**Background**

Hospitals, schools and offices want rooms disinfected without staff breathing the agent. They need a mobile robot that drives a mapped route by itself, releases disinfectant as a dry fog, and returns to its own charging dock. It is a middle-priced product: cost counts, but reliability comes first. About 300 are needed a year.

**Goals**

- Carry 16 L (16 kg) of water-based disinfectant.
- Run 6 h on a charge, with a 24 V supply on board and a rated power of 145 W. Recharge within 4 h.
- Release up to 2.5 L of fog an hour, to all sides, from at least 1.1 m above the floor.
- Drive at 0.7 m/s on level floors. Climb and hold on ramps of 8 degrees and cross door sills of 20 mm, more slowly if need be.
- Stop before a stairwell, driving either way.
- Be filled by hand at no more than 0.8 m, show its level outside, and empty without power.

**Constraints**

- Turn on the spot in a passage 700 mm wide. Overall height is at most 1.45 m.
- Robot and dock together weigh at most 75 kg empty.
- The dock stands free against a wall, at most 160 mm deep. It takes 100 to 240 V through a standard lead (inlet IEC 60320 C14). Its charging contacts are dead while the robot is away.
- Emergency stop to IEC 60947-5-1. The robot must stay put on a ramp when power fails, and staff must be able to push it away while it is switched off.
- Indoor use. Spilt liquid and the robot's own fog must not reach unprotected electronics.
- The fog generator needs regular descaling and occasional replacement, without taking out the liquid container.

---

**Ramps and sills set the drive**

I start with weight. The parts list adds up to nearly 60 kg for the robot, so I size for 76 kg full. On 8 degrees that pulls back with 76 × 9.81 × sin 8° = 104 N, and rolling adds about 15 N. With two driven wheels of 165 mm, each needs 119 × 0.0825 / 2 = 4.9 N m. A gearless hub motor rated at 5.5 N m, 14 at peak, covers it, and its 560 degrees a second give 0.8 m/s.

A geared motor beside the wheel would be the usual choice. But brake and carrier already reach in to 122 mm from the middle, and the battery strap stands at about 84. The 38 mm between them holds no gearmotor, so the motor goes inside the wheel.

Four swivel casters carry the frame and keep the scanner level. With six wheels on a rigid frame, front casters on a 20 mm sill would lift the driven wheels about 11 mm clear. So each wheel runs on two 12 mm posts, with 15 mm of droop and 20 of bump. The tyre's middle is 63 mm outside the posts and the bushes are 38 mm apart, so the side forces on them add up to 2 × 63 / 38 = 3.3 times the wheel load. Plain bushes at a friction of 0.3 would hold back practically the whole wheel load; ball bushes roll. Each of the four springs is compressed from 113 to 66 mm and gives 60 N. With the weight of the wheels, the tyres press with about 325 N.

The sill is harder than the ramp. The front casters carry about 210 N. A bare 65 mm caster meets a 20 mm edge at 67 degrees and would need 210 × 2.4 = 500 N, more than any tyre grip here. An acetal skid between the twin wheels makes a 19 degree ramp of it. With sliding friction that takes about 210 × tan 33° = 136 N, a grip of 0.4, rising above 0.5 as the frame lifts and the springs relax. The driven wheels then meet the edge at 41 degrees. From a standstill that asks for a grip of 0.86, so they need a run-up. That is my thinnest margin, above all on a wet floor.

If one wheel takes half the full robot, doubled for shock, the axle sees 746 N × 48 mm = 36 N m where it enters the clamp. With its bore and flat, the 16 mm section has about 310 mm³, so the stress is 115 MPa, against about 305 at which C45 yields. Daily running puts 163 N on a tyre, which makes 25 MPa; even tripled by the notch where the flat ends, that is well below a fatigue strength of over 200.

Each wheel has a spring-applied brake of 8 N m against 4.3 needed to hold on the ramp. It closes whenever power is missing. A latching release button feeds both brakes straight from the battery, so staff can push the robot with everything else off. That fails once the pack's own protection has cut off, and a released robot will roll on a slope. I have the robot park with a tenth of its charge left, which only puts off the first. The button must give way to a sprung handle that opens both brakes by cable and lets them close when let go; brakes with a hand release, and room for them, have to be found.

**Liquid above, fog up the middle**

The fog must leave high up, and large drops should fall back. I put the fog basin under the tank and send the fog straight up an 84 mm tube, through a chimney in the tank, into a mast with four nozzles. The chimney costs about 1.6 L of room. A duct beside the tank would need bends, where fog condenses.

A tank on the deck with the basin above it would lower the liquid by nearly 190 mm. But it needs a pump that stands in disinfectant, and the filler would be buried. With the tank on top, a solenoid valve feeds the basin by gravity, the filler lies under a flap at 710 mm, and two hoses with taps empty tank and basin by hand. The liquid's centre is then about 552 mm up. On 8 degrees it shifts 78 mm, and in a stop at 1.7 m/s² 96 mm, both inside the 126 mm from there to the nearest caster contact, so neither tips the robot by itself. Braking on a ramp adds the two to 174 mm, so there the controller keeps it to 0.3 m/s and slows it by no more than 0.7 m/s², which makes 78 + 39 = 117 mm. Liquid running forward in the tank can use up the last 9 mm, so that is to be tested with a full tank. The sprung wheels also take load off the casters, so it can nod. I estimate 7 degrees when the brakes drop in after a power loss, to be tested, on a ramp too; should it come near tipping, weaker brakes must go in.

The basin is a drawer. Two rails with wing nuts lift it against a foam gasket, and it leaves through a rear hatch while the tank stays. Descaling is done in place: acid in at the filler, out at the basin's tap.

**Seeing out, keeping wet out**

A laser scanner needs an open band all round, so four 45 mm posts carry the upper body over a slot. They shade some of the view to the rear. They are bored 22 mm: the rear pair carries cables, the front pair drains the deck and takes the basin's overflow. Standpipes 30 mm high keep spilt liquid out of the cable bores, and the cables hang in drip loops below. A polycarbonate shield covers the robot's own boards in the base. All three boards must be varnished too, which the parts list doesn't call for yet.

Four distance sensors look down at 45 degrees from the deck and meet the floor about 340 mm beyond the leading casters. From 0.8 m/s the robot needs 0.8² / (2 × 1.7) = 0.19 m, plus 0.04 m for 50 ms of delay.

The motor leads leave through the hollow axles, and hang in a loop for the suspension's travel.

**What 300 a year allows**

The frame is laser-cut plate, steel except for the tank's aluminium tray, bolted to spacers cut from bar. The body shell is ABS sheet, cut flat and bent hot; a mould for a cover over 400 mm high would not pay. Both skirts are vacuum-formed on one tool, which asks for 3 degrees of draft. The tank is rotomoulded HDPE, as it is hollow with a chimney through it. Small shapes that sheet or bar cannot easily give are printed in PA12. Only the nozzles, 1,200 a year and thin-walled, are injection-moulded. Motors, brakes, casters, scanner, atomizer, charger and driver are bought.

The dock is a formed case with a flat back. Two sprung pins meet contacts 40 mm wide, whose flat leaves the robot 11 mm of error to either side. A relay keeps the pins dead until it detects the robot. A steel sole of 1.9 kg helps the dock stay put against the pins.

**Building and servicing**

Wheels are built first and lowered onto the posts. Then come battery and boards, top plate, deck, tray with basin, skirts, tank and shell, and last the mast. Each skirt slides off by itself, and the board tray draws out to the rear to free the battery.

**Check against the brief**

The model that follows still lacks the brake handle and the larger pack with its charger; both hold up its release.

- Capacity: met. The section of 0.117 m² holds 16 L at a depth of 136 mm, below the top mark. Other marks on the scale may read up to 0.6 L off.
- Running time: met only at a mean of 54 W (24 V × 15 Ah × 0.9 / 6 h), as a tenth of the charge stays in reserve. With full fog it is missed, at 2.2 h. The pack must grow to 145 × 6 / (24 × 0.9) = 40.3 Ah, and the charger to about 14 A; that adds over 4 kg, and room, charging pins and the inlet's fuse have to be worked out, as 14 A at 29.4 V is 412 W, more than its 4 A pass at 100 V.
- Rated power at 24 V: fog and electronics take about 130 W standing. Driving at the same time adds at least 12 W at the wheels and 10 W to hold the brakes open, which with full fog would make 152 W. So while driving, the fog board turns the atomizer down from 100 to 80 W, which makes about 132 W before the losses in motors and converters, to be measured, and costs fog; if the total passes 145 W, the atomizer must be turned down further. Up a ramp the wheels alone take 119 N × 0.3 m/s = 36 W, so there the atomizer is off.
- Recharge: the electronics stay on and take about 0.8 A of the charger's current. As drawn, 15 Ah at 4.2 A is 3.6 h of the 4 allowed, which may not leave enough for the slower end of the charge. With the larger pack and charger, 40.3 Ah at 13.2 A is 3.1 h; the slower end is to be tested.
- Fog: leaves to four sides at about 1.3 m, where 1.1 is asked, met. The 2.5 L/h from a six-disc, 100 W atomizer is to be tested; on the move, at 80 W, I expect only about 2, and on ramps there is none. Whether that will do is still to be asked of the buyer; if not, the rated power must rise.
- Speed: met, 0.8 m/s against 0.7. Ramp: motor and brakes suffice, as even the larger pack asks for 5.2 N m to climb (5.5 rated, 14 at peak) and 4.5 to hold (8); met where the floor gives a grip of 0.37, or 0.39 with the larger pack.
- Sill: to be tested, above all full, on wet floors and at a slant, and with the larger pack, which puts a tenth more on the front casters. If the wheels slip there, stronger springs and larger tyres must go in; if they stall, stronger motors.
- Stairwell: 0.23 m needed, and by my estimate 0.26 m on a damp floor, against 0.34 m seen; to be tested.
- Filling at 710 mm (at most 800), visible level, emptying without power: met.
- Passage: met, the turning circle is 557 mm in 700. Height: met, 1,300 mm of 1,450.
- Mass: met as drawn, against 75 kg. The budget for the pair is 58.5 kg; my tally is nearer 64, and about 69 with the larger pack and charger, to be weighed.
- Dock: met, 146 mm deep of 160 from screw heads to pins, with a C14 inlet and dead pins. Whether it stays put on smooth floors is to be tested.
- Emergency stop: the button latches and is normally closed, but IEC 60947-5-1 isn't shown; the parts list must name a button certified to it. Holding without power: met where the floor gives a grip of 0.32, or 0.34 with the larger pack. Pushing by hand: missed once the pack has cut off, until the brake handle is worked out.
- Electronics against wet: drained and shielded; to be tested with fog once the boards are varnished.
- Fog generator: met, it comes out without moving the tank.
- Cost: not costed; the parts list has to be priced before release.

design.py (build123d, millimetres) builds the pieces and their assembly, and ends with product, the parts list, where each made piece names the folder of its shop programs. Part 1 of 5:

FILE: design.py
"""Dry-fog disinfection robot on two hub-motor wheels, with its charging dock. The front, with the level window, looks toward -y."""

import functools
import math

from build123d import *


def sin(degrees):
    return math.sin(math.radians(degrees))


def cos(degrees):
    return math.cos(math.radians(degrees))


def tan(degrees):
    return math.tan(math.radians(degrees))


def pair(x, y):
    return [(-x, y), (x, y)]


def four(x, y, centre=(0, 0)):
    return [(centre[0] + u, centre[1] + v) for u, v in pair(x, -y) + pair(x, y)]


def circle_of(count, diameter, start=0, centre=(0, 0)):
    return [(centre[0] + diameter / 2 * cos(start + 360 * k / count), centre[1] + diameter / 2 * sin(start + 360 * k / count)) for k in range(count)]


# ---- Plan of base and body: a flat at front and rear, bowed sides, round corners
WIDTH, LENGTH, HEIGHT = 490, 470, 1300
CORNER_R, FRONT_R, FRONT_SWEEP, SIDE_SWEEP = 140, 500, 7, 8
LAND = 4  # straight between two rolled arcs
SIDE_R = (LENGTH / 2 - FRONT_R * (1 - cos(FRONT_SWEEP)) - LAND * (sin(FRONT_SWEEP) + cos(SIDE_SWEEP)) - CORNER_R * (cos(FRONT_SWEEP) - sin(SIDE_SWEEP))) / sin(SIDE_SWEEP)
CORNER_X = WIDTH / 2 - SIDE_R * (1 - cos(SIDE_SWEEP)) - LAND * sin(SIDE_SWEEP) - CORNER_R * cos(SIDE_SWEEP)
CORNER_Y = (SIDE_R - CORNER_R) * sin(SIDE_SWEEP) + LAND * cos(SIDE_SWEEP)
FLAT = CORNER_X - (FRONT_R - CORNER_R) * sin(FRONT_SWEEP) - LAND * cos(FRONT_SWEEP)
FRONT = -LENGTH / 2
WALL = 3  # of the plastic covers
DRAFT = 3  # of the formed skirts and dock case
PLATE, CHASSIS_T = 4, 6  # steel of top plate and deck, and of the chassis
CLEAR = {3: 3.4, 4: 4.5, 5: 5.5, 6: 6.6}  # clearance holes, ISO 273
PITCH = {3: 0.5, 4: 0.7, 5: 0.8, 6: 1}  # ISO 261
GUIDE_WASHER = (16, 6.4, 2.5)  # thick, as it bridges a spigot's hole
CLINCH_HOLE = {3: 4.2, 4: 7.1}  # for self-clinching standoffs
CLINCH_NUT_HOLE = {3: 4.2, 4: 5.4}
INSERT_HOLE, INSERT_DEPTH, PILOT = 5, 11, 2.3  # M4 insert, 2.9 tapping screw
CLIP_RISE = 23  # of a cable in its clip
LOOP_X, LOOP_Z = 136, 146  # of the drip loops under the rear posts

# ---- Chassis: one plate, bent to a trough for battery and wheels between two shelves for the casters
TROUGH_Z, TROUGH_HALF, TROUGH_X, CHASSIS_BEND_R, CHASSIS_INSET = 38, 72, 150, 8, 10
SHELF_Z, WHEEL_BAY = 90, 92
TROUGH_TOP, SHELF_TOP = TROUGH_Z + CHASSIS_T, SHELF_Z + CHASSIS_T
TOP_PLATE_Z, TOP_PLATE_INSET = 230, 5
STANDOFF_D, STANDOFFS = 16, pair(80, -203) + pair(185, -106) + pair(170, 185)
STANDOFF_L = TOP_PLATE_Z - SHELF_TOP
TAP_DEPTH = {6: 16}

# ---- Wheels: hub motors, measured along the axle, outward from the middle of the tyre
WHEEL_D, TYRE_W, TRACK = 165, 45, 400
AXLE_Z = WHEEL_D / 2
HUB_D, HUB_LIP_D, HUB_BORE, HUB_FLOOR, HUB_FACE, HUB_CAP = 132, 138, 112, 15, 25, 29
BEARING_BORE, BEARING_D, BEARING_W = 17, 35, 10  # 6003-2RS, ISO 15
INNER_BEARING, OUTER_BEARING, SEAL_D, SEAL_W = -21, HUB_FLOOR, 30, 5
HUB_COVER_FACE, HUB_BOSS_D, HUB_SCREWS, HUB_THREAD = -27, 44, circle_of(6, 122), 10
STATOR_D, STACK, STATOR_SEAT, STATOR_STOP, MAGNET_BORE = 101, 20, 21, 1, 102
AXLE_D, AXLE_END, AXLE_SHOULDER, AXLE_FLAT, AXLE_BORE, LEAD_HOLE_Z, LEAD_HOLE_D = 16, -78, -48, 6, 8, -4.5, 7
AXLE_COLLAR, LEAD_MOUTH, LEAD_SLEEVE, END_PLAY = 24, 9, (6, 7), 0.2
KEY_W, KEY_L, KEY_Z, KEY_DEPTH = 5, 10, 7.5, 3  # parallel key, DIN 6885
FIT, PRESS = 0.03, 0.02  # off a shaft that slides in, onto one that is pressed
# A spring-applied brake of 8 N m on each carrier holds the wheel by a square on its cover: 1.7 times what the full robot needs on 9 degrees
BRAKE_D, BRAKE_T, BRAKE_DISC_D, BRAKE_DISC_T, BRAKE_DISC_Z, BRAKE_GAP = 94, 19, 80, 3, -34, 0.1
BRAKE_SCREWS, BRAKE_THREAD, NOSE_D, NOSE_END, SQUARE, SQUARE_L = pair(26, -8), 8, 46, -35, 38, 7

# ---- Suspension
CARRIER_W, CARRIER_L, CARRIER_H, CARRIER_LOW = 30, 124, 70, -18.5
SADDLE_HALF, SADDLE_Z, CLAMP_T, CLAMP_SCREWS = 27, 5, 10, four(8, 14)  # M6 at 6 N m
GUIDE_X, GUIDE_Y, GUIDE_D = TRACK / 2 + AXLE_SHOULDER - CARRIER_W / 2, 44, 12
GUIDES, GUIDE_L = four(GUIDE_X, GUIDE_Y), TOP_PLATE_Z - TROUGH_TOP
GUIDE_SPIGOT, GUIDE_SPIGOT_L = 9, 3.5  # in holes that one jig reams in chassis and top plate
RETAINER_D, RETAINER_T, RETAINER_GROOVE, RETAINER_GROOVE_W = 18.5, 1.1, 9, 1.15  # DIN 6799
BUSH_D, BUSH_L, BUSH_SUNK = 21, 30, 1  # ball bush LM12UU; two on each post take the tyre's overhang without sticking
BUSH_ZS = (CARRIER_LOW + BUSH_SUNK, CARRIER_LOW + CARRIER_H - BUSH_SUNK - BUSH_L)
SEAT_D, SEAT_T, SEAT_NOSE, SLEEVE_FLANGE = 26, 3, 3, 6
SPRING_D, SPRING_WIRE, SPRING_COILS, SPRING_FITTED, SPRING_FREE = 22, 2, 16, 66, 113
DROOP, BUMP, BUFFER_H, BUFFER_D = 15, 20, 5, 16  # casters on a 20 mm sill lift the frame 11.5 mm at the wheels
SPRING_Z = AXLE_Z + CARRIER_LOW + CARRIER_H + SEAT_T
SLEEVE_Z, RETAINER_Z = SPRING_Z + SEAT_NOSE + BUFFER_H + BUMP, SPRING_Z + SPRING_FITTED + SLEEVE_FLANGE

# ---- Casters
CASTERS, CASTER_D, CASTER_W, CASTER_GAP, TRAIL = four(146, 150), 65, 68, 14, 18
CASTER_HOLE, CASTER_PLATE, CASTER_PLATE_T = 19, 52, 3
CASTER_SCREWS = [spot for caster in CASTERS for spot in four(CASTER_HOLE, CASTER_HOLE, caster)]
# A skid between the twin wheels leads each caster up a 20 mm sill; its heel and toe are given ahead of the swivel axis and over the floor
FORK_FACE, SKID_T, SKID_HEEL, SKID_TOE, SKID_WEB, SKID_TOP, SKID_SCREW_ZS, SKID_THREAD = 17, 12, (-5, 3), (52, 23), 10, 65, (42, 58), 12
SHOE_W = 25  # of the skid ahead of the wheels: a slanting sill meets the shoe's corner, and turns the caster toward itself

# ---- Floor sensors: one in each corner of the deck looks down through the slot
# They meet the floor 340 beyond the leading casters and 14 outside the tyres; from 0.8 m/s the robot stands after 260, with 50 ms of delay and a damp floor
CLIFF_AT, CLIFF_RISE, CLIFF_TOE, CLIFF_DIP, CLIFF_D, CLIFF_PITCH, CLIFF_L = (160, 186), 2, 15, 45, 12, 1, 45
CLIFF_SLOT, CLIFF_SLOT_Y, CLIFF_WALL, CLIFF_HOOD_H, CLIFF_THREAD, CLIFF_EAR, CLIFF_SCREWS = (26, 15), 5, 2.5, 10, (12, 24), 4, pair(15.5, 7)

# ---- Skirt, rim and cover of the base
SKIRT_LOW, SKIRT_TOP, BULGE, SEAM = 38, 230, 4, 0.6
SKIRT_MID = (SKIRT_LOW + SKIRT_TOP) / 2
SKIRT_SCREW_Y, SKIRT_SCREW_Z = -7, 45
RIB_ANGLES, RIB_T, RIB_FOOT_R, RIB_SCREW_R, RIB_TOP = (36, 72), 12, 110, 121, 224
GUARD_X, GUARD_T, GUARD_FOOT, GUARD_STANDOFF, GUARD_SCREW = 231.1, 3, 12, 12, (215, 106)
RIM_T, RIM_LOW, COVER_TOP, COVER_T = 2, 230.5, 244, 4
COVER_Z = COVER_TOP - COVER_T
COVER_SCREWS = pair(134, -180) + pair(196, 168)
SPEAKER, SPEAKER_OPENING, SERVICE_HOLE, RELEASE = (-137, -116), 72, 62, (200, -135)
SPEAKER_VENTS, SPEAKER_VENT_D, RELEASE_COLLAR = circle_of(4, 92, 45, SPEAKER), 3, (28, 3)
SPEAKER_SCREWS = circle_of(4, 70, 45, SPEAKER)
BUTTON_D, BUTTON_HOLE, LAMP_D, BUTTON_ANGLE, POWER_Z, RESET_Z, LAMP_Z = 19, 19.3, 5, 22, 198, 72, 215
NOTCH_LOW, NOTCH_LOW_HALF, NOTCH_TOP_HALF, NOTCH_Y, NOTCH_LEAN = 210, 60, 96, -229, 27
NOTCH_SLOPE = (NOTCH_TOP_HALF - NOTCH_LOW_HALF) / (COVER_TOP - NOTCH_LOW)
CAMERA_SLOT, CAMERA_SLOT_R, CAMERA_UP, CAMERA_SIZE, CAMERA_BACK = (78, 16), 5, 13, (90, 25, 25), 29
CONTACT_ZS, CONTACT_W, CONTACT_T, CONTACT_TIP = (106, 138), 40, 8, -245
CONTACT_L, CONTACT_SCREW_X, CONTACT_THREAD, TERMINAL_SLEEVE_D = 27, 10, 11, 6
RECEIVER_Z, RECEIVER_D = 168, 18
BRACKET_Y, BRACKET_T, BRACKET_HALF, BRACKET_SCREWS = -207, 3, 45, pair(32, -184)
BLOCK, BLOCK_Z, BLOCK_SLOT, RECEIVER_BORE, BLOCK_SCREWS = (62, 25, 82), 139, CONTACT_T + 0.3, 16.1, pair(25, 122) + pair(25, 156)
LIDAR, LIDAR_D, LIDAR_BASE_H, LIDAR_H = (0, -160), 76, 12, 38
LIDAR_SCREWS, LIDAR_THREAD, LIDAR_LEAD_D = pair(26, -152) + pair(16, -182), 8, 24

# ---- Battery and electronics
BATTERY, BATTERY_Z, STRAP_T, STRAP_GAP, STRAP_SCREWS = (160, 120, 85), TROUGH_TOP + 2, 1.5, 2, four(25, 96)
PAD, PAD_R, PAD_T, SHIELD_T = (150, 40), 4, 3, 1.5
DRIVER, DRIVER_Y = (150, 97, 31), 160
DRIVER_SCREWS, WHEEL_CLIP = four(69, 35, (0, DRIVER_Y)), (100, 96)
TRAY, TRAY_Y, TRAY_T, TRAY_RISE, SHIELD_RISE = (216, 350), 30, 2, 50, 60
TRAY_Z = SHELF_TOP + TRAY_RISE
TRAY_SPACERS = four(98, 165, (0, TRAY_Y))
COMPUTER, COMPUTER_Y = (130, 100, 38), -85
COMPUTER_SCREWS = four(72, 35, (0, COMPUTER_Y))
BOARD_T, BOARD_RISE, BOARD_EDGE = 1.6, 8, 5
POWER_BOARD, POWER_AT, POWER_MIDDLE_HOLES = (160, 128), (0, 125), [(-26, -59), (40, 59)]
MOTION_BOARD, MOTION_AT = (140, 64), (0, 25)
FOG_BOARD, FOG_AT = (70, 90), (-178, 76)
CONVERTER, CONVERTER_AT, CONVERTER_FEET = (74, 74, 32), (-194, -62), (43, 26)
CONVERTER_SCREWS = four(*CONVERTER_FEET[::-1], CONVERTER_AT)
DOCK_BOARD, DOCK_BOARD_AT = (66, 84), (83, 126)
# Where each socket stands on its board, and how high its plug ends
POWER_PLUGS = {"battery": (66, -26, 17), "drives": (66, 22, 17), "fog": (36, 38, 11), "charge": (2, -38, 11), "stop": (4, 40, 8), "switch": (-14, -40, 8), "computer": (-68, -24, 11), "logic": (-68, 22, 8),
               "control": (-68, 4, 8), "enable": (-10, 42, 8), "release": (60, -57, 8), "left brake": (38, -57, 8), "brake outputs": (21, -57, 8), "right brake": (4, -57, 8)}
MOTION_PLUGS = {"supply": (-34, 24, 8), "driver": (-12, 24, 8), "fog": (10, 24, 8), "lamp": (34, 24, 8), "computer": (-32, -24, 8), "receiver": (-8, -24, 8), "reset": (14, -24, 8), "control": (-52, 24, 8),
                "front right floor": (-52, -24, 8), "front left floor": (52, -24, 8), "rear right floor": (34, -24, 8), "rear left floor": (52, 24, 8)}
FOG_PLUGS = {"supply": (-12, 35, 11), "signal": (12, 36, 8), "atomizer": (-22, -2, 11), "blower": (27, 14, 8), "valve": (27, -10, 8), "float": (12, -37, 8)}
DOCK_PLUGS = {"charger": (-8, 34, 11), "pins": (24, 14, 11), "fan": (-11, -35, 8), "beacon": (9, -35, 8), "lamp": (-27, -18, 8)}

# ---- Slot and body
POSTS, POST_D = pair(160, 5) + pair(175, 150), 45
POST_BORE, POST_HOLE, POST_PCD = 22, 18, 33  # the rear posts carry the cables, the front ones the deck's drain and the overflow
STANDPIPE_D, STANDPIPE_BORE, STANDPIPE_H = 21, 14, 30  # keeps what is spilt on the deck out of the cables' way
DECK_Z = 288
DECK_TOP, POST_L = DECK_Z + PLATE, DECK_Z - TOP_PLATE_Z - PLATE
BAND_LOW, BAND_TOP, BAND_T, BODY_TOP = 284, 306, 1, 710
SHELL_FRONT, SHELL_SEAM_X, SEAM_STRIP = FRONT + BAND_T, 46, (20, 228, 2)  # the seam is at the rear: a strip laps it over the hatch, and the band under it
SHELL_INSIDE = SHELL_FRONT + WALL
WINDOW, WINDOW_Z, WINDOW_DEPTH, PANE_T = (38, 148), 580, 20, 2
TICKS = {3: 507, 4: 517, 5: 530, 6: 540, 7: 549, 8: 557, 9: 565, 10: 574, 11: 582, 12: 590, 13: 598, 14: 605, 15: 612, 16: 620, 17: 627, 18: 634}  # litres: height
TICK_X, TICK_SHORT, TICK_LONG, TICK_W, TICK_DEPTH = 24, 7, 15, 1.2, 0.3
POINTER, POINTER_X, POINTER_Z = 6, 21, 643  # the two marks of the highest level
DOOR, DOOR_Z, DOOR_R, DOOR_GAP, DOOR_MAGNET = (66, 196), 404, 5, 0.6, 84
KNOB_D, KNOB_Z, KNOB_H, KNOB_STEM = 36, 397, 7, 12
STOP_Z, STOP_HOLE, STOP_CLIP = 640, 22.3, (100, 205)  # stop button to IEC 60947-5-1
# The basin draws out through a hatch at the rear; its edges, screws and bosses are placed by their angles on the corners
SERVICE_LOW, SERVICE_TOP, SERVICE_ANGLE, SERVICE_SCREW_ANGLE, SERVICE_SCREW_ZS = BAND_TOP, 460, 74, 78, (330, 412)
SERVICE_BOSS, SERVICE_BOSS_ANGLES = (10, 12), (66, 82)
GRILLE, GRILLE_Z = (70, 90), (SERVICE_LOW + SERVICE_TOP) / 2
LOWER_PILLARS, TANK_TRAY_Z, TANK_TRAY_T = pair(200, -120) + pair(135, 180), 476, 4
FRAME_Z, FRAME_T, PANEL_T = 695, 3, 4
FRAME_TOP, PANEL_Z = FRAME_Z + FRAME_T, BODY_TOP - PANEL_T
LUG_ANGLE, LUG_SCREW_R, LUG_T = 50, 125, 5
FLAP_HALF, FLAP_REAR, FLAP_GAP, FLAP_PIVOT, FLAP_OPEN = 95, -74, 0.6, (-86, 702), 105.4
PANEL_MAGNETS, FLAP_MAGNET_X = pair(205, -70) + pair(205, 70) + pair(149, -205) + pair(72, 205), 86
FINGER_NOTCH = (30, 18)

# ---- Tank
TANK, TANK_Y, TANK_R, TANK_EDGE, TANK_WALL, TANK_TOP = (384, 368), -6, 105, 15, 4, 664  # over the wheels' axis
TANK_Z = TANK_TRAY_Z + TANK_TRAY_T
CHIMNEY_D, CHIMNEY_DRAFT = 96, 3
FILL_Y, FILL_D, FUNNEL_D, FUNNEL_MOUTH, FUNNEL_H, FUNNEL_SEAT, CAP_THREAD, CAP_PITCH = -128, 70, 96, 80, 9, 5, 60, 3
# Feed valve and float switch screw from below onto fittings that are welded into the floor, so no hand has to go into the tank
FEED_Y, FEED_D, NIPPLE_FLANGE, NIPPLE_L, PORT_PITCH = -108, 16, (26, 2), 10, 1.5
FLOAT_AT, FLOAT_D, FLOAT_PORT, FLOAT_FLANGE, FLOAT_THREAD = (-38, -144), 20, 25, (34, 6), 10
DRAIN_X, HOSE_Y, HOSE_R, HOSE_TOP, TANK_HOSE_END, HOSE_D, HOSE_BORE = 14, -199, 45, 425, 380, 14, 10  # both taps stand within the door's opening
ELBOW_DROP, ELBOW_BARB, DRAIN_D = 14, (14, 34), 14  # two elbows end flush in the floor: for the sight hose, and for the drain
SIGHT_Y, ELBOW_ANGLES = -203, (35, 50)  # both stand off to one side, so that their hoses have room to bend without a kink
ELBOW_REACH = ELBOW_BARB[1] + HOSE_R
ELBOW_SPOTS = [(x + ELBOW_REACH * sin(angle), y + ELBOW_REACH * cos(angle)) for (x, y), angle in zip([(0, SIGHT_Y), (DRAIN_X, HOSE_Y)], ELBOW_ANGLES)]
TRAY_OPENING, TRAY_OPENING_X = (150, 120), 15  # in the tank's tray, for valve, switch and elbows
TANK_BEAD_X, TANK_BEAD_L, TANK_BEAD_R, TANK_BEAD = 84, 220, 25, 5
TANK_PORTS = [((0, FEED_Y), FEED_D), (FLOAT_AT, FLOAT_PORT), *[(spot, DRAIN_D) for spot in ELBOW_SPOTS]]
UPPER_PILLARS, TANK_PADS, TANK_PAD = four(169, 161, (0, TANK_Y)), four(148, 60, (0, TANK_Y)), (40, 40, 45)
CAP_SEAL_T, CAP_SQUEEZE, GASKET_T, GASKET_SQUEEZE = 3, 1, 6, 2  # closed-cell EPDM foam

# ---- Filler well: it lies under the whole flap, and leads what misses the throat into the tank
WELL, WELL_Y, WELL_R, WELL_FLANGE, WELL_EDGE, WELL_FALL, WELL_ROOM = (238, 150), -146, 15, (21, 6), 5, 1.5, 6
WELL_TOP, WELL_FLOOR = FRAME_TOP + WALL, TANK_TOP + FUNNEL_H + GASKET_T - GASKET_SQUEEZE + WALL
WELL_SCREW, WELL_STRIP, WELL_TONGUE_W = (132, 49), (14, 118, 2), 20
WELL_SCREWS = four(*WELL_SCREW, (0, WELL_Y))

# ---- Basin and blower: the lid hangs under the tank's tray, and two rails lift the basin against it
BASIN, BASIN_Y, BASIN_R, BASIN_FLOOR, BASIN_FLANGE, BASIN_DRAFT = (212, 224), -24, 30, 320, 18, 3
HANGER_L, LID_T, LID_LIP, LID_R, BASIN_LEAD_IN = 35, 2.5, 16, 6, (2, 30)
LID_TOP = TANK_TRAY_Z - HANGER_L
LID_Z = LID_TOP - LID_T
BASIN_TOP = LID_Z - GASKET_T + GASKET_SQUEEZE
BASIN_FLANGE_Z = BASIN_TOP - WALL
RAIL, RAIL_X, RAIL_Y, RAIL_EDGE, RAIL_HOLE, RAIL_PIVOT, RAIL_STOP = (25, 270, 11.6), 132, -15, 8, 8.5, 125, 91
SHOULDER_D, PIVOT_L, STOP_L = 8, 12, 16  # ISO 7379; with its wing nut slack a rail tilts 1 degree, down to the head of the longer screw
RAIL_PIVOTS, RAIL_STOPS, RAIL_STUDS = (pair(RAIL_X, RAIL_Y + y) for y in (-RAIL_PIVOT, RAIL_STOP, RAIL_PIVOT))
ATOMIZER, ATOMIZER_SCREWS, DISC_CIRCLE, CLEAT_T = (150, 92, 34), four(82, 28), 62, 8
ATOMIZER_Z = BASIN_FLOOR + WALL + CLEAT_T
ATOMIZER_LEAD_X, GROMMET_HOLE, SPOUT_D = -55, 22, 10  # the atomizer's plug passes the grommet's hole
BLOWER, BLOWER_D, BLOWER_H, BLOWER_EYE, BLOWER_FOOT = (19, 136), 76, 30, 50, 3.5
BLOWER_SCREWS = circle_of(2, 88, -45, BLOWER)
HOOD_Y, HOOD_SCREWS, BAFFLE_Y, BAFFLE_H, BAFFLE_GAP = (50, 96), pair(29, 70), 53, 25, 3
DRAIN_Y, DRAIN_Z, ELBOW_Z = -111, BASIN_FLOOR - ELBOW_DROP, TANK_Z - ELBOW_DROP
OVERFLOW_X, OVERFLOW_Z, OVERFLOW_BARB, OVERFLOW_BEND_Y = 55, 414, (6, 24), 160  # 23 over the pool and 24 under the lid
OUTLETS, OUTLET_FLANGE = pair(160, -110), 3  # deck drain and overflow let out under the chassis
HOLDER_T, HOLDER_WEB, HOLDER_TOP, HOLDER_MOUTH, HOLDER_SCREWS = 1.5, -44, 402, 11, [(-56, HOSE_Y), (-72, HOSE_Y)]

# ---- Mast and head
MAST_D, MAST_WALL, MAST_LOW, MAST_TOP, RISER_TOP, TUBE_LEAD_IN = 84, 2.5, 690, 1205, 684, 1
COLLAR_D, COLLAR_TOP_D, COLLAR_H, COLLAR_THREAD, COLLAR_PITCH = 132, 108, 22, 96, 2
COLLAR_MOUTH = (90, 2)  # the gap round the mast: diameter and depth
SOCKET_LOW, SOCKET_TOP, SOCKET_FLANGE, SOCKET_FLANGE_T, SOCKET_SCREWS = 668, 722, 128, 5, circle_of(4, 116, 45)
MAST_RING_D, MAST_RING_T, COLLAR_Z = 93, 6, BODY_TOP + 0.5  # the collar clamps the mast's ring on the socket, and stays clear of the top panel
MAST_PIN_D, MAST_PIN_L, MAST_PIN_Z, MAST_PIN_HOLE, MAST_NOTCH = 3, 8, 693, 3.1, (3.2, 6)  # a pin in a notch aims the nozzles
MAST_SEALS, SEAL_GROOVE = (676, 702), (89, 4)  # heights; diameter and width for O-rings 84 x 3
HEAD_D, HEAD_JOINT, HEAD_EDGE, HEAD_TOP, HEAD_WALL = 120, 1221, 1227, 1232, 2.5
NOZZLE_AT, NOZZLE_RISE, NOZZLE_L, NOZZLE_IN, NOZZLE_BEVEL = (45, 1232), 27, 143, 10, 35
NOZZLE_ROOT, NOZZLE_TIP, NOZZLE_WALL = (50, 13), (42, 10), 1.2
NOZZLE_GATE = (NOZZLE_ROOT[1] - NOZZLE_WALL) / 2  # on the end face of the root

# ---- Dock, measured from the middle of the lower edge of its back
DOCK_Y, DOCK_W, DOCK_H, DOCK_DEPTH, DOCK_R, DOCK_EDGE, DOCK_LOW = -430, 334, 307, 120, 80, 12, 2
DOCK_FLARE_Z, DOCK_FLARE_R = 60, 100
DOCK_SCREW_EDGE, DOCK_SIDE_SCREW_Z, DOCK_LOW_SCREW_X, DOCK_TOP_SCREW_ANGLE = 7, 127, 133, 86
DOCK_CHASSIS_SCREWS = pair(102, 236) + [(29, 90)]
HATCH, HATCH_Z, FINGER_SLOT = (146, 60), 138, (66, 15)
INLET_AT, INLET_HOLE, INLET_FLANGE = (36, 81), (47, 27.5), (55, 34)  # IEC 60320 C14 with switch and fuse
VENT_AT, VENT_SIDE, VENT_SLOT, VENT_SLOTS = (38, 32), 28, 2, 6
DOCK_LAMP_Y, DOCK_TAB_X, DOCK_TAB_W = 45, 92, 20
HATCH_MAGNETS = pair(62, HATCH_Z - 16) + [(0, HATCH_Z + 16)]
SOLE, SOLE_Y = (260, 76, 12), 86  # a steel sole in the foot takes the push of the pins
DOCK_CHASSIS_Y, DOCK_CHASSIS_T, PIN_PLATE_RISE, PIN_PLATE_T, PIN_THREAD = 11, 2, 80, 8, 12
DOCK_CHASSIS_FACE = DOCK_CHASSIS_Y + DOCK_CHASSIS_T
CHARGER, CHARGER_Z = (170, 84, 42), 234
CHARGER_SCREWS, PIN_SPACERS, EARTH_AT = four(91, 30, (0, CHARGER_Z)), pair(18, 94) + pair(18, 182), (-95, 140)
PIN_REACH, FAN_X, FAN_PLATE_T, FAN_SCREWS, MAINS_CLIP = 43, -151, 6, four(16, 16), (-110, 180)


# ======== Outlines and sections that several pieces share

@functools.cache
def plan(inset=0):
    """The outline of base and body, drawn in by inset."""
    with BuildSketch() as sketch:
        with BuildLine():
            way = Line((-FLAT, FRONT + inset), (FLAT, FRONT + inset))
            corner = (CORNER_R, 90 - FRONT_SWEEP - SIDE_SWEEP)
            for _ in range(2):
                for k, (radius, sweep) in enumerate([(FRONT_R, FRONT_SWEEP), corner, (SIDE_R, 2 * SIDE_SWEEP), corner, (FRONT_R, FRONT_SWEEP)]):
                    way = JernArc(way @ 1, way % 1, radius - inset, sweep)
                    if k < 4:
                        way = Line(way @ 1, way @ 1 + way % 1 * LAND)
                if (way @ 1).Y > 0:
                    way = Line(way @ 1, way @ 1 + way % 1 * 2 * FLAT)
        make_face()
    return sketch.sketch


def half_plan(inset, past):
    """The front half of the outline. Its sides end in the draft of the forming tool, and run on past the seam."""
    with BuildSketch() as sketch:
        with BuildLine() as side:
            way = JernArc((FLAT, FRONT + inset), (1, 0), FRONT_R - inset, FRONT_SWEEP)
            for radius, sweep in (CORNER_R, 90 - FRONT_SWEEP - SIDE_SWEEP), (SIDE_R, SIDE_SWEEP - DRAFT):
                way = Line(way @ 1, way @ 1 + way % 1 * LAND)
                way = JernArc(way @ 1, way % 1, radius - inset, sweep)
            end = Line(way @ 1, way @ 1 + way % 1 * ((past - (way @ 1).Y) / cos(DRAFT))) @ 1
            mirror(side.line, Plane.YZ)
            Line(end, (-end.X, end.Y))
            Line((-FLAT, FRONT + inset), (FLAT, FRONT + inset))
        make_face()
    return sketch.sketch


def bulge(z):
    """How far the skirt stands outside the plan at height z."""
    return BULGE * (1 - ((z - SKIRT_MID) / (SKIRT_TOP - SKIRT_MID)) ** 2)


@functools.cache
def barrel(inset, past, reach=120):
    """The solid of half the skirt, reach above and below its widest line."""
    with BuildPart() as part:
        for z in SKIRT_MID - reach, SKIRT_MID, SKIRT_MID + reach:
            with BuildSketch(Plane.XY.offset(z)):
                add(half_plan(inset - bulge(z), past))
        loft()
    return part.part


def folded(points, thickness, radius):
    """The section of a bent sheet, whose middle runs through points."""
    points = [Vector(p) for p in points]
    ways = [(b - a).normalized() for a, b in zip(points, points[1:])]
    normals = [Vector(-way.Y, way.X) for way in ways]
    mitres = [normals[0], *[(a + b) / (1 + a.dot(b)) for a, b in zip(normals, normals[1:])], normals[-1]]
    left, right = ([p + m * side * thickness / 2 for p, m in zip(points, mitres)] for side in (1, -1))
    with BuildSketch() as sketch:
        Polygon(*right, *left[::-1], align=None)
        for k in range(1, len(points) - 1):
            inner, outer = (left[k], right[k]) if ways[k - 1].cross(ways[k]).Z > 0 else (right[k], left[k])
            fillet(sketch.vertices().sort_by_distance(inner)[0], radius)
            fillet(sketch.vertices().sort_by_distance(outer)[0], radius + thickness)
    return sketch.sketch


def turned(profile):
    """A solid of revolution about z; profile lists (diameter, z) all round its section."""
    with BuildPart() as part:
        with BuildSketch(Plane.XZ):
            Polygon(*[(d / 2, z) for d, z in profile], align=None)
        revolve(axis=Axis.Z)
    return part.part


def holes(diameter, places):
    """Round holes in the sketch that is being drawn."""
    with Locations(*places):
        Circle(diameter / 2, mode=Mode.SUBTRACT)


def board_holes(size, at=(0, 0)):
    middle = POWER_MIDDLE_HOLES if size == POWER_BOARD else []
    return four(size[0] / 2 - BOARD_EDGE, size[1] / 2 - BOARD_EDGE, at) + [(at[0] + x, at[1] + y) for x, y in middle]


def corners(angles):
    """Places at the centres of the four corners, with x pointing outward at these angles from the crosswise line."""
    return [Pos(sx * CORNER_X, sy * CORNER_Y) * Rot(0, 0, sy * (90 - sx * (90 - angle))) for sy in (-1, 1) for sx in (-1, 1) for angle in angles]


def spots(places, radius):
    return [tuple((place * Pos(radius, 0)).position)[:2] for place in places]


def facing(at, way, x_dir=None):
    """A place at a point, with its z along way."""
    return Plane(origin=at, x_dir=x_dir, z_dir=way).location


def skirt_place(z, lift=0):
    """A place on the skirt's front right corner, z outward."""
    slope = math.degrees(math.atan(bulge(z + 0.5) - bulge(z - 0.5)))
    return Pos(CORNER_X, -CORNER_Y, z) * Rot(0, 0, -BUTTON_ANGLE) * Pos(CORNER_R + bulge(z), 0) * Rot(0, 90 + slope, 0) * Pos(0, 0, lift)


def notch(grow):
    """The front view of the camera's recess, grown all round."""
    half = [(NOTCH_LOW_HALF + NOTCH_SLOPE * (z - NOTCH_LOW) + grow * math.hypot(1, NOTCH_SLOPE), z) for z in (NOTCH_LOW - grow, COVER_TOP + 5)]
    with BuildSketch() as sketch:
        Polygon(*half, *[(-x, z) for x, z in half[::-1]], align=None)
    return sketch.sketch


RIBS, LUGS = corners(RIB_ANGLES), corners([LUG_ANGLE])
RESET_LEAD = (CORNER_X + 111 * cos(BUTTON_ANGLE), -CORNER_Y - 111 * sin(BUTTON_ANGLE))
CLIFFS = [Pos(sx * CLIFF_AT[0], sy * CLIFF_AT[1], DECK_TOP) * Rot(0, 0, 90 - 90 * sy - sx * sy * CLIFF_TOE) for sy in (-1, 1) for sx in (-1, 1)]  # y outward
CLIFF_HOLES = [tuple((place * Pos(*spot)).position)[:2] for place in CLIFFS for spot in CLIFF_SCREWS]
CLIFF_EYE = Pos(0, 0, CLIFF_RISE) * Rot(90 - CLIFF_DIP, 0, 0)  # on the sensor's face, z toward its tail
POST_SCREWS = [spot for post in POSTS for spot in circle_of(3, POST_PCD, 90, post)]
NOTCH_WALL = Plane((0, NOTCH_Y, NOTCH_LOW), (1, 0, 0), (0, -cos(NOTCH_LEAN), sin(NOTCH_LEAN)))
CAMERA_PLACE = NOTCH_WALL.location * Pos(0, CAMERA_UP, -CAMERA_BACK)
BEZEL_WALL, BEZEL_GAP = 3, 0.3
BEZEL_TOP_HALF = NOTCH_TOP_HALF + 5
BEZEL_REAR = NOTCH_Y + (COVER_TOP - NOTCH_LOW) * tan(NOTCH_LEAN) + BEZEL_WALL / cos(NOTCH_LEAN)
MIN_Z = (Align.CENTER, Align.CENTER, Align.MIN)
MAX_Z = (Align.CENTER, Align.CENTER, Align.MAX)


def across(y):
    """A plane for front views at y: sketch x and z, and extrude toward -y."""
    return Plane.XZ.offset(-y)


# ======== Frame of the base

def make_chassis():
    wall, floor, shelf = TROUGH_HALF + CHASSIS_T / 2, TROUGH_Z + CHASSIS_T / 2, SHELF_Z + CHASSIS_T / 2
    with BuildPart() as part:
        with BuildSketch(Plane.YZ):
            add(folded([(FRONT, shelf), (-wall, shelf), (-wall, floor), (wall, floor), (wall, shelf), (-FRONT, shelf)], CHASSIS_T, CHASSIS_BEND_R))
        extrude(amount=WIDTH / 2, both=True)
        with BuildSketch():
            add(plan(CHASSIS_INSET))
            with Locations(*pair(TROUGH_X + 50, 0)):
                RectangleRounded(100, 2 * WHEEL_BAY, 6, mode=Mode.SUBTRACT)
            holes(CLEAR[6], STANDOFFS)
            holes(GUIDE_SPIGOT, GUIDES)
            holes(CLEAR[5], CASTER_SCREWS + spots(RIBS, RIB_SCREW_R))  # the skirts have 0.75 each way to set their seams
            holes(4, four(*GUARD_SCREW) + BRACKET_SCREWS + STRAP_SCREWS + DRIVER_SCREWS + TRAY_SPACERS)
            holes(10, pair(100, 0))  # drains
            holes(POST_HOLE, [RESET_LEAD])
            holes(FEED_D + 0.5, OUTLETS)
        extrude(amount=SHELF_TOP + 1, mode=Mode.INTERSECT)
    return part.part


def make_top_plate():
    with BuildPart() as part:
        with BuildSketch():
            add(plan(TOP_PLATE_INSET))
            with Locations((0, FRONT)):
                RectangleRounded(2 * BEZEL_TOP_HALF + 6, 62, 4, mode=Mode.SUBTRACT)
            holes(CLEAR[6], STANDOFFS + POST_SCREWS)
            holes(GUIDE_SPIGOT, GUIDES)
            holes(POST_HOLE, [*POSTS, LIDAR])
            holes(BUTTON_D + 3, [RELEASE])
            holes(SERVICE_HOLE - 2, [(0, 0), SPEAKER])
            holes(CLINCH_HOLE[4], COVER_SCREWS)
            holes(CLEAR[3], LIDAR_SCREWS)
            holes(3, SPEAKER_SCREWS)
        extrude(amount=PLATE)
    return part.part


def tie_rod(diameter, length, thread):
    """A round spacer, tapped at both ends."""
    edge, deep = 0.5, TAP_DEPTH[thread]
    core, drilled = thread - PITCH[thread], deep + 4
    end = [(0, drilled + core / 2 / tan(59)), (core, drilled), (core, deep), (thread, deep), (thread, 0), (diameter - 2 * edge, 0), (diameter, edge)]
    return turned(end + [(d, length - z) for d, z in end[::-1]])


LOWER_PILLAR_L, UPPER_PILLAR_L = TANK_TRAY_Z - DECK_TOP, FRAME_Z - TANK_Z


def make_standoff():
    return tie_rod(STANDOFF_D, STANDOFF_L, 6)


GUIDE_END = [(GUIDE_SPIGOT - 1, 0), (GUIDE_SPIGOT - FIT, 0.5), (GUIDE_SPIGOT - FIT, GUIDE_SPIGOT_L), (GUIDE_D - 0.6, GUIDE_SPIGOT_L), (GUIDE_D, GUIDE_SPIGOT_L + 0.3)]
GUIDE_OVERALL, GUIDE_GROOVE_Z = GUIDE_L + 2 * GUIDE_SPIGOT_L, RETAINER_Z + RETAINER_T - RETAINER_GROOVE_W - TROUGH_TOP + GUIDE_SPIGOT_L


def make_guide_post():
    """A spigot at each end places it; the groove takes the spring's retainer."""
    with BuildPart() as part:
        add(tie_rod(GUIDE_D, GUIDE_OVERALL, 6))
        with Locations(Plane.XY, Plane((0, 0, GUIDE_OVERALL), (1, 0, 0), (0, 0, -1))):
            add(turned([*GUIDE_END, (GUIDE_D + 2, GUIDE_END[-1][1]), (GUIDE_D + 2, 0)]), mode=Mode.SUBTRACT)
        with Locations((0, 0, GUIDE_GROOVE_Z)):
            add(ring(GUIDE_D + 2, RETAINER_GROOVE, RETAINER_GROOVE_W), mode=Mode.SUBTRACT)
    return part.part


def make_lower_pillar():
    return tie_rod(STANDOFF_D, LOWER_PILLAR_L, 6)


def make_upper_pillar():
    return tie_rod(STANDOFF_D, UPPER_PILLAR_L, 6)


def make_slot_post():
    with BuildPart() as part:
        with BuildSketch():
            Circle(POST_D / 2)
            Circle(POST_BORE / 2, mode=Mode.SUBTRACT)
        extrude(amount=POST_L)
        chamfer(part.edges().filter_by(GeomType.CIRCLE), 0.5)
        for end in Plane.XY.offset(POST_L), Plane(Plane.XY.origin, (-1, 0, 0), (0, 0, -1)):
            with Locations(end), Locations(*circle_of(3, POST_PCD, 90)):
                Cylinder(3, TAP_DEPTH[6], align=MAX_Z, mode=Mode.SUBTRACT)
                Cylinder(2.5, TAP_DEPTH[6] + 4, align=MAX_Z, mode=Mode.SUBTRACT)
    return part.part


def make_wheel_guard():
    """Bridges the wheel bay, and takes the screw at the skirt's seam."""
    x, top, (screw_x, screw_y) = GUARD_X + GUARD_T / 2, SHELF_TOP + GUARD_T / 2, GUARD_SCREW
    with BuildPart() as part:
        with BuildSketch(Plane.XZ):
            add(folded([(x, SKIRT_LOW + 1), (x, top), (screw_x - 9, top)], GUARD_T, GUARD_T))
        extrude(amount=screw_y + GUARD_FOOT, both=True)
        with BuildSketch(Plane.YZ):
            half = [(40, SKIRT_LOW + 1), (screw_y + GUARD_FOOT, 80), (screw_y + GUARD_FOOT, top + 2), (screw_y - GUARD_FOOT, top + 2), (screw_y - GUARD_FOOT, SHELF_Z - 4)]
            Polygon(*half, *[(-y, z) for y, z in half[::-1]], align=None)
            holes(CLINCH_HOLE[3], pair(SKIRT_SCREW_Y, SKIRT_SCREW_Z))
        extrude(amount=WIDTH, mode=Mode.INTERSECT)
        with Locations((screw_x, -screw_y, top), (screw_x, screw_y, top)):
            Cylinder(CLEAR[4] / 2, 2 * GUARD_T, mode=Mode.SUBTRACT)
    return part.part


# ======== Suspension

def make_carrier():
    with BuildPart() as part:
        with Locations((0, 0, CARRIER_LOW)):
            Box(CARRIER_W, CARRIER_L, CARRIER_H, align=MIN_Z)
        with Locations((0, 0, SADDLE_Z)):
            Box(CARRIER_W, 2 * SADDLE_HALF, CARRIER_H, align=MIN_Z, mode=Mode.SUBTRACT)
        Cylinder(AXLE_D / 2, CARRIER_W, rotation=(0, 90, 0), mode=Mode.SUBTRACT)
        with Locations(*[(0, y, z) for y, z in BRAKE_SCREWS]):
            Cylinder(CLEAR[5] / 2, CARRIER_W, rotation=(0, 90, 0), mode=Mode.SUBTRACT)
        with Locations(*[(0, y, CARRIER_LOW + CARRIER_H) for y in (-GUIDE_Y, GUIDE_Y)]):
            CounterSinkHole(BUSH_D / 2, BUSH_D / 2 + 0.5, counter_sink_angle=90)
        with Locations(*[(x, y, SADDLE_Z) for x, y in CLAMP_SCREWS]):
            Cylinder(3, TAP_DEPTH[6], align=MAX_Z, mode=Mode.SUBTRACT)
            Cylinder(2.5, TAP_DEPTH[6] + 4, align=MAX_Z, mode=Mode.SUBTRACT)
    return part.part


def make_axle_clamp():
    with BuildPart() as part:
        with BuildSketch():
            RectangleRounded(CARRIER_W - 1, 2 * SADDLE_HALF - 2, 3)
            holes(CLEAR[6], CLAMP_SCREWS)
        extrude(amount=CLAMP_T)
    return part.part


# Turned pieces: (diameter, z) along the outside and along the bore, both with z rising
SEAT_BORE = GUIDE_D + 0.3
SEAT_OUTSIDE = [(SEAT_D, 0), (SEAT_D, SEAT_T), (BUFFER_D + 1.5, SEAT_T), (BUFFER_D + 1.5, SEAT_T + SEAT_NOSE - 0.5), (BUFFER_D + 0.5, SEAT_T + SEAT_NOSE)]
SLEEVE_SEAT, SLEEVE_L = SPRING_Z + SPRING_FITTED - SLEEVE_Z, RETAINER_Z - SLEEVE_Z
SLEEVE_OUTSIDE = [(BUFFER_D - 1, 0), (BUFFER_D, 0.5), (BUFFER_D, SLEEVE_SEAT), (SEAT_D, SLEEVE_SEAT), (SEAT_D, SLEEVE_L)]
SLEEVE_INSIDE = [(SEAT_BORE, 0), (SEAT_BORE, SLEEVE_L)]


def make_spring_seat():
    """Centres the spring's foot on the carrier, and covers the upper ball bush."""
    return turned([(SEAT_BORE, 0), *SEAT_OUTSIDE, (SEAT_BORE, SEAT_T + SEAT_NOSE)])


def make_spring_sleeve():
    """Upper seat and guide of the spring; its nose ends the wheel's travel."""
    return turned(SLEEVE_OUTSIDE + SLEEVE_INSIDE[::-1])


def ring(outside, bore, height):
    with BuildPart() as part:
        with BuildSketch():
            Circle(outside / 2)
            Circle(bore / 2, mode=Mode.SUBTRACT)
        extrude(amount=height)
    return part.part


def make_wheel_spring():
    return ring(SPRING_D, SPRING_D - 2 * SPRING_WIRE, SPRING_FITTED)


def make_spring_retainer():
    """DIN 6799; its mouth looks toward -x."""
    with BuildPart() as part:
        add(ring(RETAINER_D, RETAINER_GROOVE, RETAINER_T))
        Box(RETAINER_D, RETAINER_GROOVE - 1.4, 3 * RETAINER_T, align=(Align.MAX, Align.CENTER, Align.CENTER), mode=Mode.SUBTRACT)
    return part.part


# ======== Hub motor wheel

JOURNAL, BEARING_SEAT = BEARING_BORE - 0.01, BEARING_D - 0.02  # g6 and N7: the rings that turn are tight, those that stand slide on
BOSS_END, OUTER_SHOULDER = INNER_BEARING + BEARING_W, OUTER_BEARING - END_PLAY
AXLE_OUTSIDE = [(AXLE_D - 1, AXLE_END), (AXLE_D - FIT, AXLE_END + 0.5), (AXLE_D - FIT, AXLE_SHOULDER), (JOURNAL, AXLE_SHOULDER + 1), (JOURNAL, BOSS_END), (STATOR_SEAT, BOSS_END),
                (AXLE_COLLAR, BOSS_END + 1.5), (AXLE_COLLAR, STATOR_STOP), (STATOR_SEAT + PRESS, STATOR_STOP), (STATOR_SEAT + PRESS, OUTER_SHOULDER - 0.8), (STATOR_SEAT - 0.6, OUTER_SHOULDER),
                (JOURNAL, OUTER_SHOULDER), (JOURNAL, OUTER_BEARING + BEARING_W - 0.5), (BEARING_BORE - 1, OUTER_BEARING + BEARING_W)]
AXLE_BORE_END = LEAD_HOLE_Z + LEAD_HOLE_D / 2
HUB_OUTSIDE = [(HUB_D - 2, -TYRE_W / 2), (HUB_D, -TYRE_W / 2 + 1), (HUB_D, TYRE_W / 2), (HUB_LIP_D, TYRE_W / 2), (HUB_LIP_D, HUB_FACE - 0.5), (HUB_LIP_D - 1, HUB_FACE), (70, HUB_FACE), (54, HUB_CAP)]
HUB_INSIDE = [(HUB_BORE + 1, -TYRE_W / 2), (HUB_BORE, -TYRE_W / 2 + 0.5), (HUB_BORE, STACK / 2 + 1), (HUB_BORE - 6, STACK / 2 + 1), (HUB_BORE - 6, HUB_FLOOR), (BEARING_D + 1, HUB_FLOOR),
              (BEARING_SEAT, HUB_FLOOR + 0.5), (BEARING_SEAT, HUB_FLOOR + BEARING_W), (SEAL_D, HUB_FLOOR + BEARING_W), (SEAL_D, HUB_CAP - 2.5)]
SPIGOT_D, SPIGOT_END = HUB_BORE - 2 * FIT, -TYRE_W / 2 + 3
HUB_COVER_NOSE = [(NOSE_D - 2, NOSE_END), (NOSE_D, NOSE_END + 1), (NOSE_D, HUB_COVER_FACE)]
HUB_COVER_OUTSIDE = [(HUB_LIP_D - 1, HUB_COVER_FACE), (HUB_LIP_D, HUB_COVER_FACE + 0.5), (HUB_LIP_D, -TYRE_W / 2), (SPIGOT_D, -TYRE_W / 2), (SPIGOT_D, SPIGOT_END - 0.5), (HUB_BORE - 1, SPIGOT_END),
                     (HUB_BOSS_D - FIT, SPIGOT_END), (HUB_BOSS_D - FIT, BOSS_END - 0.5), (HUB_BOSS_D - 1, BOSS_END)]
HUB_COVER_INSIDE = [(SEAL_D + 1, NOSE_END), (SEAL_D, NOSE_END + 0.5), (SEAL_D, INNER_BEARING), (BEARING_SEAT, INNER_BEARING), (BEARING_SEAT, BOSS_END - 0.5), (BEARING_D + 1, BOSS_END)]

def make_axle():
    """Fixed and hollow for the leads, with a flat for the clamp and a keyway on its +x side. The stator is pressed up to the collar."""
    with BuildPart() as part:
        add(turned([(0, AXLE_BORE_END + AXLE_BORE / 2 / tan(59)), (AXLE_BORE, AXLE_BORE_END), (AXLE_BORE, AXLE_END), *AXLE_OUTSIDE, (0, AXLE_OUTSIDE[-1][1])]))
        with Locations((AXLE_FLAT, 0, AXLE_END)):
            Box(AXLE_D, AXLE_D, AXLE_SHOULDER - AXLE_END, align=(Align.MIN, Align.CENTER, Align.MIN), mode=Mode.SUBTRACT)
        with BuildSketch(Plane.YZ.offset(STATOR_SEAT / 2 - KEY_DEPTH)):
            with Locations((0, KEY_Z)):
                SlotOverall(KEY_L, KEY_W, rotation=90)
        extrude(amount=KEY_W, mode=Mode.SUBTRACT)
        with Locations(facing((AXLE_COLLAR / 2, 0, LEAD_HOLE_Z), (1, 0, 0))):
            CounterSinkHole(LEAD_HOLE_D / 2, LEAD_MOUTH / 2, AXLE_COLLAR / 2, counter_sink_angle=90)
    return part.part


def make_hub():
    with BuildPart() as part:
        add(turned([*HUB_OUTSIDE, (0, HUB_CAP), (0, HUB_INSIDE[-1][1]), *HUB_INSIDE[::-1]]))
        with Locations(*[(x, y, -TYRE_W / 2) for x, y in HUB_SCREWS]):
            Cylinder(2, HUB_THREAD, align=MIN_Z, mode=Mode.SUBTRACT)
            Cylinder(1.65, HUB_THREAD + 3, align=MIN_Z, mode=Mode.SUBTRACT)
    return part.part


def make_hub_cover():
    """The square on its nose carries the brake's disc."""
    with BuildPart() as part:
        add(turned(HUB_COVER_NOSE + HUB_COVER_OUTSIDE + HUB_COVER_INSIDE[::-1]))
        with BuildSketch(Plane.XY.offset(NOSE_END)):
            Circle(NOSE_D)
            Rectangle(SQUARE, SQUARE, mode=Mode.SUBTRACT)
        extrude(amount=SQUARE_L, mode=Mode.SUBTRACT)
        with Locations(*[(x, y, HUB_COVER_FACE) for x, y in HUB_SCREWS]):
            Cylinder(CLEAR[4] / 2, 6, align=MIN_Z, mode=Mode.SUBTRACT)
    return part.part


def make_brake():
    """Magnet, armature and counter plate of the bought brake as one, drawn released"""
    low, top, face = BRAKE_DISC_Z - BRAKE_GAP, BRAKE_DISC_Z + BRAKE_DISC_T + BRAKE_GAP, AXLE_SHOULDER + BRAKE_T
    with BuildPart() as part:
        add(turned([(BEARING_BORE + 0.1, AXLE_SHOULDER), (BRAKE_D, AXLE_SHOULDER), (BRAKE_D, face), (NOSE_D + 4, face), (NOSE_D + 4, top), (BRAKE_DISC_D + 2, top), (BRAKE_DISC_D + 2, low),
                    (NOSE_D + 4, low), (NOSE_D + 4, NOSE_END - 1), (BEARING_BORE + 0.1, NOSE_END - 1)]))
        with Locations(*[(up, aside, AXLE_SHOULDER) for aside, up in BRAKE_SCREWS]):
            Cylinder(2.5, BRAKE_THREAD, align=MIN_Z, mode=Mode.SUBTRACT)
    return part.part


def make_brake_disc():
    with BuildPart() as part:
        with BuildSketch(Plane.XY.offset(BRAKE_DISC_Z)):
            Circle(BRAKE_DISC_D / 2)
            Rectangle(SQUARE + 2 * FIT, SQUARE + 2 * FIT, mode=Mode.SUBTRACT)
        extrude(amount=BRAKE_DISC_T)
    return part.part


def make_tyre():
    with BuildPart() as part:
        with BuildSketch(Plane.XZ) as section:
            with Locations(((WHEEL_D + HUB_D) / 4, 0)):
                Rectangle((WHEEL_D - HUB_D) / 2, TYRE_W)
            fillet(section.vertices().group_by(Axis.X)[-1], 9)
            with Locations((WHEEL_D / 2, -7), (WHEEL_D / 2, 7)):
                Rectangle(4, 2.5, mode=Mode.SUBTRACT)
        revolve(axis=Axis.Z)
    return part.part


def make_stator():
    """27 wound teeth on a yoke, which a web joins to the keyed hub."""
    with BuildPart() as part:
        with BuildSketch():
            Circle(35)
            with PolarLocations(42, 27):
                Rectangle(18, 4)
            with PolarLocations(STATOR_D / 2 - 1, 27):
                Rectangle(3, 9.5)
            Circle(STATOR_D / 2, mode=Mode.INTERSECT)
            Circle(30, mode=Mode.SUBTRACT)
        extrude(amount=STACK / 2, both=True)
        with PolarLocations(42, 27):
            Box(11, 7.6, STACK + 8)
        add(turned([(STATOR_SEAT, STATOR_STOP), (61, STATOR_STOP), (61, 7), (28, 7), (28, 14), (STATOR_SEAT, 14)]))
        with Locations((STATOR_SEAT / 2, 0, KEY_Z)):
            Box(2 * (KEY_W - KEY_DEPTH + 0.3), KEY_W, 20, mode=Mode.SUBTRACT)
    return part.part


def make_magnet_ring():
    with BuildPart() as part:
        with BuildSketch():
            Circle((HUB_BORE - 0.05) / 2)
            Circle(MAGNET_BORE / 2 + 2.5, mode=Mode.SUBTRACT)
            with PolarLocations(MAGNET_BORE / 2 + 1.5, 30):
                Rectangle(3, 9.5)
        extrude(amount=STACK / 2 + 1, both=True)
    return part.part


def make_key():
    with BuildPart() as part:
        with BuildSketch(Plane.YZ):
            SlotOverall(KEY_L, KEY_W, rotation=90)
        extrude(amount=KEY_W)
    return part.part


# ======== Caster: plate, swivel fork and twin wheel of one bought unit

def make_caster_plate():
    with BuildPart() as part:
        with BuildSketch():
            RectangleRounded(CASTER_PLATE, CASTER_PLATE, 6)
            holes(CLEAR[5], four(CASTER_HOLE, CASTER_HOLE))
        extrude(amount=-CASTER_PLATE_T)
        Cylinder(20, 12, align=MAX_Z)
        Cylinder(6, 22, align=MAX_Z)
    return part.part


FORK_AXLE = CASTER_D / 2 - SHELF_Z


def fork_web():
    """The side view of the fork between its twin wheels; it leads toward +y."""
    with BuildSketch() as sketch:
        with Locations((-TRAIL, FORK_AXLE)):
            Circle(CASTER_D / 2 - 5)
        Polygon((-TRAIL - 20, FORK_AXLE), (FORK_FACE, FORK_AXLE), (FORK_FACE, -20), (-20, -20), align=None)
    return sketch.sketch


def skid_screws(y):
    return [facing((0, y, z - SHELF_Z), (0, 1, 0)) for z in SKID_SCREW_ZS]


def make_caster_fork():
    with BuildPart() as part:
        with BuildSketch(Plane.YZ):
            add(fork_web())
        extrude(amount=CASTER_GAP / 2 - 0.3, both=True)
        with Locations((0, 0, -12.1)):
            Cylinder(20, 12, align=MAX_Z)
        Cylinder(6.05, 22.1, align=MAX_Z, mode=Mode.SUBTRACT)
        with Locations((0, -TRAIL, FORK_AXLE)):
            Cylinder(4.05, CASTER_GAP, rotation=(0, 90, 0), mode=Mode.SUBTRACT)
        with Locations(*skid_screws(FORK_FACE)):
            Cylinder(2, SKID_THREAD, align=MAX_Z, mode=Mode.SUBTRACT)
    return part.part


def skid_blank():
    (heel, _), (toe, toe_z), web = SKID_HEEL, SKID_TOE, FORK_FACE + SKID_WEB
    with BuildPart() as part:
        with BuildSketch(Plane.YZ) as side:
            with Locations((0, -SHELF_Z)):
                Polygon(SKID_HEEL, SKID_TOE, (toe, toe_z + 6), (web, toe_z + 12), (web, SKID_TOP), (heel, SKID_TOP), align=None)
            fillet(side.vertices().group_by(Axis.X)[-1] + side.vertices().group_by(Axis.X)[-2], 2)
            add(fork_web(), mode=Mode.SUBTRACT)
        extrude(amount=SHOE_W / 2, both=True)
    return part.part


def make_caster_skid():
    """A ramp of 19 degrees that bears on the fork and swivels with it; its heel is thinned to lie between the twin wheels."""
    with BuildPart() as part:
        add(skid_blank())
        with Locations(*pair((SKID_T + SHOE_W) / 2, FORK_FACE)):
            Box(SHOE_W, CASTER_D, SHELF_Z, align=(Align.CENTER, Align.MAX, Align.MAX), mode=Mode.SUBTRACT)
        with Locations(*skid_screws(FORK_FACE + SKID_WEB)):
            Cylinder(CLEAR[4] / 2, SKID_WEB, align=MAX_Z, mode=Mode.SUBTRACT)
    return part.part


def make_caster_wheel():
    with BuildPart() as part:
        with BuildSketch(Plane.XZ) as section:
            with Locations((0, CASTER_GAP / 2)):
                Rectangle(CASTER_D / 2, (CASTER_W - CASTER_GAP) / 2, align=Align.MIN)
            tread = section.vertices().group_by(Axis.X)[-1].sort_by(Axis.Y)
            fillet(tread[-1], 14)
            fillet(section.vertices().group_by(Axis.Y)[0].sort_by(Axis.X)[-1], 3)
            mirror(about=Plane.XZ)
            Rectangle(4, CASTER_W, align=(Align.MIN, Align.CENTER))
        revolve(axis=Axis.Z)
    return part.part


# ======== Covers of the base

def make_rear_skirt():
    """Drawn at the front, and turned round to stand at the rear."""
    with BuildPart() as part:
        add(barrel(0, 20))
        add(barrel(WALL, 30, 125), mode=Mode.SUBTRACT)
        with Locations((0, -SEAM / 2, SKIRT_MID)):
            Box(2 * WIDTH, LENGTH, SKIRT_TOP - SKIRT_LOW, align=(Align.CENTER, Align.MAX, Align.CENTER), mode=Mode.INTERSECT)
    return part.part


CONTACT_SLOT = (CONTACT_W + 3, CONTACT_T + 2)
SKIRT_HOLES = {POWER_Z: BUTTON_HOLE, RESET_Z: BUTTON_HOLE, LAMP_Z: LAMP_D}
